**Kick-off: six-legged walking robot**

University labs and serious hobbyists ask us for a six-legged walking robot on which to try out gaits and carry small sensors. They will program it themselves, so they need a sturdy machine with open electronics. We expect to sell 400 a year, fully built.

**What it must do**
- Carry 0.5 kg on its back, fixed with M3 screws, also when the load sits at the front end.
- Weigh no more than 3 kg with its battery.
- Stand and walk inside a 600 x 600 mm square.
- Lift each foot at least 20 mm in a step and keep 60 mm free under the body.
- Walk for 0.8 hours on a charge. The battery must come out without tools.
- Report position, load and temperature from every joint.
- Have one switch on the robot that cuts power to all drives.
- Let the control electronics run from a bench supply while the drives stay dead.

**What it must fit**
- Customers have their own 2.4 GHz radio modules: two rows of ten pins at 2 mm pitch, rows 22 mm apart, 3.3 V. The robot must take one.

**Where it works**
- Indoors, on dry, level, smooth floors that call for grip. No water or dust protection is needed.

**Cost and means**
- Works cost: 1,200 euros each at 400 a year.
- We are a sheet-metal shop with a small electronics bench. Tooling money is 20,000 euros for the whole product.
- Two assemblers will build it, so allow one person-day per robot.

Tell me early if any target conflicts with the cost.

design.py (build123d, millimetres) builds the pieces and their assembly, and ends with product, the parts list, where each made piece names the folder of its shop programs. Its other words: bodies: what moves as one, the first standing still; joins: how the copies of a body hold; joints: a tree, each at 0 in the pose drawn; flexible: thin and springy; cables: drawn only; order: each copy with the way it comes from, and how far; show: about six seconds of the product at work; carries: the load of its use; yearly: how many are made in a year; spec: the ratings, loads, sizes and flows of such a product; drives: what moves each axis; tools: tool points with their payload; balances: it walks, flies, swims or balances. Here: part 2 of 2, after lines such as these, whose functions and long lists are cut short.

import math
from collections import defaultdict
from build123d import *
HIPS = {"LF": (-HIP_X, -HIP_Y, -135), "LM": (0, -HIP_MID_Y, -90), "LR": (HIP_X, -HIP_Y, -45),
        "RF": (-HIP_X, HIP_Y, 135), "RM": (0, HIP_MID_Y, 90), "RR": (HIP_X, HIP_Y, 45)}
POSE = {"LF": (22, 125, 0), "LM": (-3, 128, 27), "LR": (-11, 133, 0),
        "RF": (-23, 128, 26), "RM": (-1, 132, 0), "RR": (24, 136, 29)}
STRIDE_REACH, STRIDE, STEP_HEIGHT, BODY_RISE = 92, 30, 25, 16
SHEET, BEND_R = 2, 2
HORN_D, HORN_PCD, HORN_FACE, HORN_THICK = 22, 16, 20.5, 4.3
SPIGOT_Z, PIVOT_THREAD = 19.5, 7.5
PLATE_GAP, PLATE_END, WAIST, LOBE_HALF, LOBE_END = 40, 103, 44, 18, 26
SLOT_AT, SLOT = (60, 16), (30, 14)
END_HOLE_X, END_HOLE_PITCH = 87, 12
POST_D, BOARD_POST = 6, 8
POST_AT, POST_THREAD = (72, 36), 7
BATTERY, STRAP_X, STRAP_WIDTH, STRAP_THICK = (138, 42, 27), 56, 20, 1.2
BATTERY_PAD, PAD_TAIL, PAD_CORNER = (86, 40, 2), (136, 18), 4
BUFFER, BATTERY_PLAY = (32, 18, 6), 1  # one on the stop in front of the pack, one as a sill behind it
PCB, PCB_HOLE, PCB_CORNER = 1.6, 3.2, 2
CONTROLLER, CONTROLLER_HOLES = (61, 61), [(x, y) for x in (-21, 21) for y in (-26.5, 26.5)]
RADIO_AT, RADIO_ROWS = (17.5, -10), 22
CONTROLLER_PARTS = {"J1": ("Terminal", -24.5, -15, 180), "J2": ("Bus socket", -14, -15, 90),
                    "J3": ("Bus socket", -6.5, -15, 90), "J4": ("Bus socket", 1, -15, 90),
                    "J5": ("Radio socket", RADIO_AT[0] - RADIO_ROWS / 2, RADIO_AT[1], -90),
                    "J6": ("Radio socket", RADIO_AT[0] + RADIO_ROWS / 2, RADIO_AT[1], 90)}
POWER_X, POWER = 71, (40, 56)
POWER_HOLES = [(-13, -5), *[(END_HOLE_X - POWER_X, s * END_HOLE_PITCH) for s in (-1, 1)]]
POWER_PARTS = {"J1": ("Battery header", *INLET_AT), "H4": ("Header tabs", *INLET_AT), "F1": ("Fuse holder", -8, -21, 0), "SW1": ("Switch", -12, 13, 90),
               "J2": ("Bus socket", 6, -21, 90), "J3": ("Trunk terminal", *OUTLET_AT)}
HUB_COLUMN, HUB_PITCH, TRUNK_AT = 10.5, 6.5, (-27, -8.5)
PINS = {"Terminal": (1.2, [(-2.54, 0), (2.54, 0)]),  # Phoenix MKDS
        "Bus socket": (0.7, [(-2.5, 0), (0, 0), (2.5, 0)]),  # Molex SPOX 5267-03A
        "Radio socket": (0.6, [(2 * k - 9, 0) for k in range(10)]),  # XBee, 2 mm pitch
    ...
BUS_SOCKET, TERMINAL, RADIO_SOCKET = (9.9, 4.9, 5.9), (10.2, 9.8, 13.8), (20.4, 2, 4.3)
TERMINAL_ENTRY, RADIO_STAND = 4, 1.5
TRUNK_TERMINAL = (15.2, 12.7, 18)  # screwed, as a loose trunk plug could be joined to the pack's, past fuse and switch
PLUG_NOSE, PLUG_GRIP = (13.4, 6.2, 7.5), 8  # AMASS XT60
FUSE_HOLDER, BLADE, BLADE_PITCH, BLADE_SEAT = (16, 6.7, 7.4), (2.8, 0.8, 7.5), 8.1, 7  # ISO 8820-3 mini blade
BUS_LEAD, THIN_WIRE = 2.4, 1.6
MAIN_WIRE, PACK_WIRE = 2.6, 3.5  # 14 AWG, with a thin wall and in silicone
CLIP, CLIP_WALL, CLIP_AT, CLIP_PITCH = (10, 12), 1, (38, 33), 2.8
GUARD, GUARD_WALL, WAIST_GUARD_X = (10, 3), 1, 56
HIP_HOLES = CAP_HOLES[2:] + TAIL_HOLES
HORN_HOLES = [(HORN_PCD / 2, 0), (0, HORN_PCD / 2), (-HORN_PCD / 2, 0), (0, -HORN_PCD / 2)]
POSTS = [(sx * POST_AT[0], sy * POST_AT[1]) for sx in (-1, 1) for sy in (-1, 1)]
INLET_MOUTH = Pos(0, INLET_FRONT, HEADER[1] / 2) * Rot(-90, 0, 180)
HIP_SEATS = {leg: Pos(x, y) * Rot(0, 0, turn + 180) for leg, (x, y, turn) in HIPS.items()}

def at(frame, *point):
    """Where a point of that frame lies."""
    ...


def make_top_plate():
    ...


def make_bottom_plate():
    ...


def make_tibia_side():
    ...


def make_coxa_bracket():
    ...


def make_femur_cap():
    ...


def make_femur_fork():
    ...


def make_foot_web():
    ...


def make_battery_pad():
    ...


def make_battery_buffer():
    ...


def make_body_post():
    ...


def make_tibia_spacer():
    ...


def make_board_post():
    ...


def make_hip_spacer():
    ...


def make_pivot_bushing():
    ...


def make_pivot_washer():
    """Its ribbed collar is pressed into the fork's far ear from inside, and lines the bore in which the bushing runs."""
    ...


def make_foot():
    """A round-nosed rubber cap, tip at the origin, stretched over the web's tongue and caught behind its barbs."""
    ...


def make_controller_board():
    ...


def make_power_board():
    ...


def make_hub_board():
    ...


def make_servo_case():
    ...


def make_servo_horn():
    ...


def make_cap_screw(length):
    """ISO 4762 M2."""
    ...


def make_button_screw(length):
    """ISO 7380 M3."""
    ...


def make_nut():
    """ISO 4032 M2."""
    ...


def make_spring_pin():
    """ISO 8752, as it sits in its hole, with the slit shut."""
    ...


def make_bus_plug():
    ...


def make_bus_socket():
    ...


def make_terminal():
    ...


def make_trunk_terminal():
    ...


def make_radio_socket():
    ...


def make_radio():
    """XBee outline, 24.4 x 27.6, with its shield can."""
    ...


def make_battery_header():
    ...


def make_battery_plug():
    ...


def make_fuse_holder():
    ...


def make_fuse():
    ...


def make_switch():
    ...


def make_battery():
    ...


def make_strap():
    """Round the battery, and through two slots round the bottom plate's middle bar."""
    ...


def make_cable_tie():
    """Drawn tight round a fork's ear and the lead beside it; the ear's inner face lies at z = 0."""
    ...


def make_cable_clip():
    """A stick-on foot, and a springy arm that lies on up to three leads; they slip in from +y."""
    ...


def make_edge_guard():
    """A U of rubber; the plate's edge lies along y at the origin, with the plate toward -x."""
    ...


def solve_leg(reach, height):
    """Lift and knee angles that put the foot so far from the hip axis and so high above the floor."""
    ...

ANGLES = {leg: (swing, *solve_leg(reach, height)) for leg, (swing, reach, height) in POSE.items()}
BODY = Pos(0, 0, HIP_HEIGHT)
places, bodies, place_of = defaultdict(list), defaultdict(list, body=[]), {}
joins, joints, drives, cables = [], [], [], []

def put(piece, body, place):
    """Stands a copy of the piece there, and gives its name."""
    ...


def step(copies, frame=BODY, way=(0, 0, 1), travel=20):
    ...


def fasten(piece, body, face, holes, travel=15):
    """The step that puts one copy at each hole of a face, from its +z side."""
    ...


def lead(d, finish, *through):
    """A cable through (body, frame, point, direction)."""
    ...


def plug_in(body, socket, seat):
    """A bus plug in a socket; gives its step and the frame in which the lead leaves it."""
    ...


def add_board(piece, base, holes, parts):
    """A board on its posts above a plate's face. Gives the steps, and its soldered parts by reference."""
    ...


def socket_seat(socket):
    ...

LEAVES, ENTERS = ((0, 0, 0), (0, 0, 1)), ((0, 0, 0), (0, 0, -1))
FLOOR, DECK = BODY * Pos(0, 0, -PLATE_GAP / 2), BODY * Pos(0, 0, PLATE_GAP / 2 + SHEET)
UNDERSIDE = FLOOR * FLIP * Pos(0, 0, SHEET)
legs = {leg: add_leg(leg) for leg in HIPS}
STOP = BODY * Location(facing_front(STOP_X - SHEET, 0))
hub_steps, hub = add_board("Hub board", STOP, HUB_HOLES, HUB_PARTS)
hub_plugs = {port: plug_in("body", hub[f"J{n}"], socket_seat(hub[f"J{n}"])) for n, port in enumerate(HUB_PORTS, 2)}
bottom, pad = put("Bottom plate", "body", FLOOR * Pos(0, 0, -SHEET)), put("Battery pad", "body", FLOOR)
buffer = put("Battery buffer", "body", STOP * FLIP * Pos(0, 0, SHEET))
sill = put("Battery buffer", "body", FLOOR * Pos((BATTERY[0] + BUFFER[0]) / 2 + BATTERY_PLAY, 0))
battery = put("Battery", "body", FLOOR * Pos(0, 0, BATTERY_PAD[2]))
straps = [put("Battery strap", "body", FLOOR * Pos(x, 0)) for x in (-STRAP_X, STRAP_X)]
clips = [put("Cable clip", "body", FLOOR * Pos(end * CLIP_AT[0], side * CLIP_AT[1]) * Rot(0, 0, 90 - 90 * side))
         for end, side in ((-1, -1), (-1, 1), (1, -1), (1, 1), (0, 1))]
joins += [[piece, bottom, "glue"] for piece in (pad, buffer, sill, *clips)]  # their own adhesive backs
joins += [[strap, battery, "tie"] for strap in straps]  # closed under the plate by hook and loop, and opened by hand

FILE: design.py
order = [{"put": [bottom]}, *hub_steps, step([buffer], way=(1, 0, 0)), step([pad, sill, *clips])]
for hip_steps, *_ in legs.values():
    order += hip_steps
order += [fasten("Body post", "body", FLOOR, POSTS, 50), fasten("Screw M3x6", "body", UNDERSIDE, POSTS)]

# top plate, with controller and power board
controller_steps, controller = add_board("Controller board", DECK, CONTROLLER_HOLES, CONTROLLER_PARTS)
power_steps, power = add_board("Power board", DECK * Pos(POWER_X, 0), POWER_HOLES, POWER_PARTS)
radio = put("Radio", "body", DECK * Pos(*RADIO_AT, BOARD_POST + PCB + RADIO_SOCKET[2]))
fuse = put("Fuse", "body", place_of[power["F1"]] * Pos(0, 0, FUSE_HOLDER[2] + BLADE[2] - BLADE_SEAT))
battery_plug = put("Battery plug", "body", place_of[power["J1"]] * INLET_MOUTH)
joins += [[radio, controller["J5"], "press"], [radio, controller["J6"], "press"], [fuse, power["F1"], "clamp"],
          [battery_plug, power["J1"], "press"]]  # all are held by contact springs, and pulled by hand
top = put("Top plate", "body", DECK * Pos(0, 0, -SHEET))
guards = [put("Edge guard", "body", DECK * Pos(x, y, -SHEET / 2) * Rot(0, 0, turn))
          for x, y, turn in ((-SLOT_AT[0] - SLOT[0] / 2, SLOT_AT[1], 0), (WAIST_GUARD_X, WAIST, 90), (PLATE_END, 0, 0))]
joins += [[guard, top, "glue"] for guard in guards]  # their own adhesive lining
(link_step, link_mouth), (feed_in_step, feed_in), (feed_out_step, feed_out) = (
    plug_in("body", socket, socket_seat(socket)) for socket in (controller["J2"], controller["J3"], power["J2"]))
deck_steps = [{"put": [top]}, *[step([guard], place_of[guard], (1, 0, 0), 6) for guard in guards], *controller_steps, *power_steps, step([radio, fuse])]
hip_screws = [tuple(at(seat, *hole))[:2] for seat in HIP_SEATS.values() for hole in HIP_HOLES]
order += [*[s for s in deck_steps if "group" in s], {"group": "deck", "steps": [s for s in deck_steps if "group" not in s]}, step(["@deck"], travel=30),
          fasten("Screw M2x10", "body", DECK, hip_screws), fasten("Screw M3x6", "body", DECK, POSTS)]

# the six legs, and all plugs. The battery comes last, lead end out: it slides in over the sill between the rear legs, and drops behind it.
for _, leg_steps, plug_steps, *_ in legs.values():
    order += leg_steps + plug_steps
order += [*[s for s, _ in hub_plugs.values()], link_step, feed_in_step, feed_out_step,
          {"put": [battery], "path": [[0, 0, BUFFER[2] - BATTERY_PAD[2] + 0.2], [200, 0, 0]]}, {"put": straps, "in_place": "threaded"},
          step([battery_plug], place_of[battery_plug], travel=10)]


def inside(*points, side=1):
    """Points and directions in the body, for its right side; side = -1 mirrors them to the left."""
    return [("body", BODY, (x, side * y, z), (u, side * v, w)) for (x, y, z), (u, v, w) in points]


def clipped(end, place):
    """A lead's straight run rearward through the clip at that end; place counts outward from the clip's middle."""
    y, z = CLIP_AT[1] + place * CLIP_PITCH, CLIP_WALL + (MAIN_WIRE - PLATE_GAP) / 2
    return [((end * CLIP_AT[0] + k * CLIP[0] / 2, y, z), (1, 0, 0)) for k in (-1, 1)]


def round_hub(port, rise, spread):
    """From a plug on the hub: a rising half turn, back past the hub's edge, and inside the front post."""
    x, y, z = at(hub_plugs[port][1], 0, 0, 0) - BODY.position
    return [((x - 7.5, abs(y) + 7.3, z + rise / 2), (0, 15, rise)), ((x, abs(y) + 14.6, z + rise), (1, 0, 0)),
            ((-POST_AT[0], 29.5 + spread, z + rise - 2), (1, 0.15 + spread / 10, -0.35))]


def under_hip(leg, side, mouth):
    """Down beside the lobe, on that side of the hip servo, and in a loop up into its socket."""
    hip = BODY * HIP_SEATS[leg]
    return [("body", hip, (32, side * 23, -20), (0, 0, -1)), ("body", hip, (25.5, side * 14, -31), (-0.7, -side, 0)), ("body", mouth, *ENTERS)]


for name, s in (("L", -1), ("R", 1)):
    # hub to each lift servo, and to the front and middle hip servos: along the battery, through the clips, and clear over the plate's edge
    routes = {"F swing": [((-110, 14, -20), (-0.6, 0.5, -0.9))], "F lift": [((-112, 16, -8), (-1, 0.7, -0.4))],
              "M swing": [*round_hub(f"{name}M swing", 4, 0), *clipped(-1, 0), ((-21, 54, -10), (0, 1, 0.1))],
              "M lift": [*round_hub(f"{name}M lift", 1.5, 1.5), *clipped(-1, 1), ((-25, 44, -16), (0.1, 1, 0.3)), ((-25, 62, -9), (0, 1, 0))],
              "R lift": [*round_hub(f"{name}R lift", 4, -2), *clipped(-1, -1), *(clipped(0, 1) if s > 0 else []), *clipped(1, 0), ((70, 51, -5), (0.8, 0.6, 0.1))]}
    for port, route in routes.items():
        leg = name + port[0]
        *_, hip_mouths, to_lift = legs[leg]
        lead(BUS_LEAD, "black plastic", ("body", hub_plugs[name + port][1], *LEAVES), *inside(*route, side=s),
             *(to_lift if port.endswith("lift") else under_hip(leg, -s, hip_mouths[0])[port == "F swing":]))
    # middle hip servo to rear hip servo
    back_out = [(body, frame, point, tuple(-v for v in way)) for body, frame, point, way in under_hip(f"{name}M", s, legs[f"{name}M"][3][1])[::-1]]
    lead(BUS_LEAD, "black plastic", *back_out, *inside(((22, 55, -10), (0, -1, -0.1)), *clipped(1, 1), ((70, 49, -10), (0.8, 0.5, 0.1)), side=s),
         *under_hip(f"{name}R", -s, legs[f"{name}R"][3][0]))
for k, s in enumerate((-1, 1)):
    # pack to power board: the pack's own short leads, in one free loop round the guard on the top plate's end
    pole = PINS["Battery header"][1][k][0]
    lead(PACK_WIRE, "black rubber", *inside(((BATTERY[0] / 2, pole, 2), (1, 0, 0)), ((98, pole, 2), (1, 0, 0)), ((116, pole, 19), (0, 0, 1))),
         ("body", place_of[battery_plug], (pole, 0, PLUG_GRIP), (0, 0, -1)))
    # trunk, soldered into the hub: along the battery's right side, through its clip, and over the guard on the top plate's edge
    lead(MAIN_WIRE, ("red plastic", "black plastic")[k], ("body", STOP, (TRUNK_AT[0], TRUNK_AT[1] - PINS["Trunk wires"][1][k][0], BOARD_POST), (0, 0, -1)),
         *inside(((-STRAP_X, 25, -8 - s * 2), (1, 0, 0)), ((-28, 27.5 + s * 1.5, -9 - s * 1.5), (1, 0.15, -0.1)), *clipped(0, k - 1),
                 ((28 + s * 4, 32 + s * 1.5, -5), (1, 0.2, 0.7)), ((WAIST_GUARD_X + s * 1.5, WAIST + 4, 21), (0.2, 0.3, 1)), ((65 + s * 3, 50 + s * 2, 34), (1, -0.2, 0.4))),
         *[("body", place_of[power["J3"]], (-PINS["Trunk terminal"][1][k][0], y, TERMINAL_ENTRY), (0, 1, 0)) for y in (-17.4, 2 - TRUNK_TERMINAL[1] / 2)])
    # ground and data from the controller, down past the guard in a front slot, and over the hub's top edge
    pin = (PINS["Bus socket"][1][2 * k][0], 0, 0)
    lead(THIN_WIRE, "black plastic", ("body", link_mouth, pin, (0, 0, 1)),
         *inside(((-26, -8 + s * 2, 59 + s * 3), (-1, 0.5, 0)), ((-58 - s * 3, 12, 43 + s * 2), (-0.8, 0.3, -0.7)), ((-68, 15 + s * 2, 25), (-0.2, 0, -1)),
                 ((-77, 13 + s * 2, 17.9), (-1, -0.4, 0)), ((-94, 3 + s * 2, 18.4), (-1, -0.4, 0)), ((-104 + s * 1.5, s * 1.5, 9 + s), (0, 0, -1))),
         ("body", hub_plugs["link"][1], pin, (0, 0, -1)))
# the controller's feed, one wire from the power board, beside the fuse
lead(THIN_WIRE, "black plastic", ("body", feed_out, *LEAVES), *inside(((63, -14, 56), (-1, 0.3, 0.1)), ((10, -8, 58), (-1, -0.1, 0))), ("body", feed_in, *ENTERS))


def stance(shift, raised, wide=0):
    """Joint values with one tripod's feet moved so far along x and the other's the opposite way. raised, wide: the tripod that is lifted, or still stands wide."""
    move = {}
    for leg, (_, _, turn) in HIPS.items():
        tripod = 1 if POSE[leg][2] == 0 else -1
        foot = at(Rot(0, 0, turn), STRIDE_REACH, 0) + Vector(tripod * shift, 0)
        swing, reach = POSE[leg][:2] if tripod == wide else ((math.degrees(math.atan2(foot.Y, foot.X)) - turn + 180) % 360 - 180, foot.length)
        angles = (swing, *solve_leg(reach, STEP_HEIGHT * (tripod == raised) - BODY_RISE))
        move.update({f"{leg} {name}": round(a - b, 1) for name, a, b in zip(("swing", "lift", "knee"), angles, ANGLES[leg])})
    return move


gait = [stance(0, 1), stance(-STRIDE, 0), stance(0, -1), stance(STRIDE, 0)]
show = [{"move": move, "seconds": 0.35} for move in [stance(0, 0, 1), *2 * gait, gait[0], stance(0, 0)]]
show += [{"move": {"LF lift": 45, "LF knee": 90, "LF swing": swing}, "seconds": 0.5} for swing in (-20, -50, 10)]
show += [{"move": move, "seconds": 0.45} for move in (gait[0], stance(0, 0, 1), dict.fromkeys(gait[0], 0))]

if __name__ == "__main__":
    top_plate, bottom_plate, body_post, board_post, hip_spacer = make_top_plate(), make_bottom_plate(), make_body_post(), make_board_post(), make_hip_spacer()
    coxa_bracket, femur_cap, femur_fork = make_coxa_bracket(), make_femur_cap(), make_femur_fork()
    tibia_side, tibia_spacer, foot_web, foot = make_tibia_side(), make_tibia_spacer(), make_foot_web(), make_foot()
    servo_case, servo_horn, bushing, washer = make_servo_case(), make_servo_horn(), make_pivot_bushing(), make_pivot_washer()
    m2x6, m2x10, nut = make_cap_screw(6), make_cap_screw(10), make_nut()
    m3x5, m3x6, m3x10 = make_button_screw(5), make_button_screw(6), make_button_screw(10)
    bus_plug, bus_socket, radio_socket, strap = make_bus_plug(), make_bus_socket(), make_radio_socket(), make_strap()
    cable_tie, cable_clip, edge_guard = make_cable_tie(), make_cable_clip(), make_edge_guard()
    battery_buffer, spring_pin = make_battery_buffer(), make_spring_pin()
    assembly = Compound(children=[
        places["Bottom plate"][0] * bottom_plate,  # Bottom plate-1
        places["Top plate"][0] * top_plate,  # Top plate-1
        *[place * body_post for place in places["Body post"]],  # Body post
        *[place * hip_spacer for place in places["Hip spacer"]],  # Hip spacer
        *[place * servo_case for place in places["Servo case"]],  # Servo case
        *[place * servo_horn for place in places["Servo horn"]],  # Servo horn
        *[place * bushing for place in places["Pivot bushing"]],  # Pivot bushing
        *[place * washer for place in places["Pivot washer"]],  # Pivot washer
        *[place * coxa_bracket for place in places["Coxa bracket"]],  # Coxa bracket
        *[place * femur_cap for place in places["Femur cap"]],  # Femur cap
        *[place * femur_fork for place in places["Femur fork"]],  # Femur fork
        *[place * tibia_side for place in places["Tibia side"]],  # Tibia side
        *[place * tibia_spacer for place in places["Tibia spacer"]],  # Tibia spacer
        *[place * foot_web for place in places["Foot web"]],  # Foot web
        *[place * foot for place in places["Foot"]],  # Foot
        *[place * board_post for place in places["Board post"]],  # Board post
        places["Controller board"][0] * make_controller_board(),  # Controller board-1
        places["Power board"][0] * make_power_board(),  # Power board-1
        places["Hub board"][0] * make_hub_board(),  # Hub board-1
        places["Terminal"][0] * make_terminal(),  # Terminal-1
        *[place * bus_socket for place in places["Bus socket"]],  # Bus socket
        *[place * bus_plug for place in places["Bus plug"]],  # Bus plug
        *[place * radio_socket for place in places["Radio socket"]],  # Radio socket
        places["Radio"][0] * make_radio(),  # Radio-1
        places["Battery header"][0] * make_battery_header(),  # Battery header-1
        places["Battery plug"][0] * make_battery_plug(),  # Battery plug-1
        places["Trunk terminal"][0] * make_trunk_terminal(),  # Trunk terminal-1
        places["Fuse holder"][0] * make_fuse_holder(),  # Fuse holder-1
        places["Fuse"][0] * make_fuse(),  # Fuse-1
        places["Switch"][0] * make_switch(),  # Switch-1
        places["Battery pad"][0] * make_battery_pad(),  # Battery pad-1
        *[place * battery_buffer for place in places["Battery buffer"]],  # Battery buffer
        places["Battery"][0] * make_battery(),  # Battery-1
        *[place * strap for place in places["Battery strap"]],  # Battery strap
        *[place * cable_tie for place in places["Cable tie"]],  # Cable tie
        *[place * cable_clip for place in places["Cable clip"]],  # Cable clip
        *[place * edge_guard for place in places["Edge guard"]],  # Edge guard
        *[place * m2x6 for place in places["Screw M2x6"]],  # Screw M2x6
        *[place * m2x10 for place in places["Screw M2x10"]],  # Screw M2x10
        *[place * m3x5 for place in places["Screw M3x5"]],  # Screw M3x5
        *[place * m3x6 for place in places["Screw M3x6"]],  # Screw M3x6
        *[place * m3x10 for place in places["Screw M3x10"]],  # Screw M3x10
        *[place * nut for place in places["Nut M2"]],  # Nut M2
        *[place * spring_pin for place in places["Spring pin"]],  # Spring pin
    ])


def made(folder, material, finish):
    return {"folder": folder, "material": material, "finish": finish}


def bought(name, finish, material, grams):
    return {"bought": name, "finish": finish, "material": material, "grams": grams}


SERVO = "Dynamixel AX-12A bus servo actuator, 12 V 1.5 A, 1.5 N m, 254:1, with potentiometer encoder and driver"
ANODISED = "black anodised"
product = {
    "name": "Six-legged walking robot",
    "yearly": 400,
    "pieces": {
        **{name: made(name.lower().replace(" ", "_"), "aluminium 5052-H32", ANODISED)
           for name in ("Top plate", "Bottom plate", "Coxa bracket", "Femur cap", "Femur fork", "Tibia side", "Foot web")},
        "Body post": made("body_post", "aluminium 6061-T6", ANODISED),
        "Tibia spacer": made("tibia_spacer", "aluminium 6061-T6", ANODISED),
        "Board post": made("board_post", "brass C360", "brass"),
        "Hip spacer": made("hip_spacer", "acetal (POM)", "black plastic"),
        "Pivot bushing": made("pivot_bushing", "acetal (POM)", "black plastic"),
        "Pivot washer": made("pivot_washer", "PA6", "black plastic"),
        "Foot": made("foot", "rubber NR", "black rubber"),
        "Battery pad": made("battery_pad", "rubber EPDM", "black rubber"),
        "Battery buffer": made("battery_buffer", "rubber EPDM", "black rubber"),
        "Controller board": made("controller_board", "FR4", "#1f4650 plastic"),
        "Power board": made("power_board", "FR4", "#1f4650 plastic"),
        "Hub board": made("hub_board", "FR4", "#1f4650 plastic"),
        "Servo case": {**bought(SERVO, "#2b2b2d plastic", "PA6-GF30", 51.6),
                       "threads": [{"male": False, "d": 3, "pitch": 0.5, "from": [0, 0, -SPIGOT_Z], "to": [0, 0, PIVOT_THREAD - SPIGOT_Z]}]},
        "Servo horn": {**bought(SERVO, "black plastic", "PA6-GF30", 3),
                       "threads": [{"male": False, "d": 2, "pitch": 0.4, "from": [x, y, HORN_FACE], "to": [x, y, HORN_FACE - HORN_THICK]} for x, y in HORN_HOLES]},
        "Terminal": bought("Phoenix MKDS screw terminal block, green, 2-pole, 5.08 mm, 17.5 A", "#5f9a6a plastic", "PA6", 2.5),
        "Bus socket": bought("Molex SPOX 5267-03A socket, 3-pin, 3 A", "white plastic", "PA6", 0.3),
        "Bus plug": bought("Molex SPOX 5264-03 plug, 3-pin, 3 A, crimped on its lead", "white plastic", "PA6", 0.4),
        "Radio socket": bought("socket strip 1 x 10, 2 mm pitch", "black plastic", "PA6", 0.4),
        "Radio": bought("XBee 2.4 GHz radio module, 3.3 V 50 mA", "#2a58a8 plastic", "FR4", 3),
        "Battery header": bought("AMASS XT60PW-M header connector, 2-pin, 30 A", "black plastic", "PA6", 3.5),
        "Battery plug": bought("AMASS XT60-F plug, 2-pin, 30 A, on the pack's leads", "black plastic", "PA6", 3.5),
        "Trunk terminal": bought("Phoenix MKDS 5 screw terminal block, green, 2-pole, 7.62 mm, 32 A", "#5f9a6a plastic", "PA6", 6),
        "Fuse holder": bought("mini blade fuse clip holder, 30 A", "#2f66c4 plastic", "PA6", 1.6),
        "Fuse": bought("mini blade fuse 30 A 32 V", "#2d5a48 plastic", "PA6", 0.6),
        "Switch": bought("rocker switch 30 A 14 V, board mount", "black plastic", "PA6", 7),
        "Battery": bought("lithium polymer battery pack 3S 11.1 V 4500 mAh, with 40 A protection, balancer and thermistor", "black plastic", "PVC", 370),
        "Battery strap": {**bought("hook-and-loop strap 20 x 200", "dark grey fabric", "fabric", 3), "flexible": True},
        "Cable tie": {**bought("nylon cable tie 2.5 x 100, cut flush", "black plastic", "PA6", 0.2), "flexible": True},
        "Cable clip": bought("self-adhesive flat cable clip 10 x 12", "black plastic", "PA6", 0.3),
        "Edge guard": bought("self-adhesive U edge trim for 2 mm sheet, 10 long", "black rubber", "rubber EPDM", 0.2),
        # A patch, as liquid thread locker cracks the servos' cases.
        **{f"Screw {size}": {"bought": f"{standard} {size} with nylon locking patch", "finish": "blackened steel"}
           for standard, sizes in (("ISO4762", ("M2x6", "M2x10")), ("ISO7380", ("M3x5", "M3x6", "M3x10"))) for size in sizes},
        "Nut M2": {"bought": "ISO4032 M2"},
        "Spring pin": bought("ISO 8752 slotted spring pin 2 x 4", "blackened steel", "spring steel", 0.06),
    },
    "bodies": bodies,
    "joins": joins,
    "joints": joints,
    # Walking with the feet drawn in, a lift servo bears up to 0.3 N m and a knee 0.4; with the payload 0.4 and 0.5, and at most 0.26 RMS over a step.
    # The wide stance is for short spells: on three legs a lift servo then bears 0.7 N m, over rated and under stall.
    "drives": drives,
    "tools": [{"on": top, "at": at(DECK, -END_HOLE_X, 0), "payload_kg": 0.5},
              {"on": "Foot-1", "at": places["Foot"][0].position, "payload_kg": 0}],
    "balances": True,
    # VBAT: 3S pack, 11.1 V, 4.5 Ah; 3 to 5 A walking, 27 A with all 18 servos stalled.
    #   Pack (40 A) > 14 AWG pair > XT60 (30 A) > power board (30 A fuse, then 30 A switch) > screw terminal (32 A) > 14 AWG pair > hub.
    # Ten branches, each behind a 3 A resettable fuse on the hub, on three-core 21 AWG leads (ground, VBAT, data at 1 Mbit/s) with 3 A plugs.
    #   A servo takes 1.5 A stalled, so no branch has more than two: lift > knee (six), middle swing > rear swing (two), front swing (two).
    #   Each servo's motor bridge and potentiometer are on its own board. No brakes, no fans.
    # FEED: VBAT behind a 1 A resettable fuse and a Schottky diode, 0.1 A. Power board > one 22 AWG wire > a bus port of the controller.
    # +5V (L7805, 0.1 A): processor and headers. +3V3 (AMS1117, 0.05 A): radio, in its socket on the controller.
    # Link: controller's bus port > ground and data wires > hub. It is the controller's only return, so no motor current can pass through that board.
    # The controller's terminal is free, for a bench supply while it is programmed; the feed's diode keeps that supply from the servos and the pack.
    # The switch is the stop: it cuts all drives, and the controller's feed.
    "cables": cables,
    "order": order,
    "show": show,
    "carries": [{"on": [top], "newtons": 5}],
    "spec": {"grams": 2370,
             "volts": 11.1, "watts": 45, "run_hours": 0.8,
             "loads": [{"on": "Foot-5", "newtons": 14, "way": [0, 0, 1]}]},  # a tripod's lone leg bears half of robot and payload
}
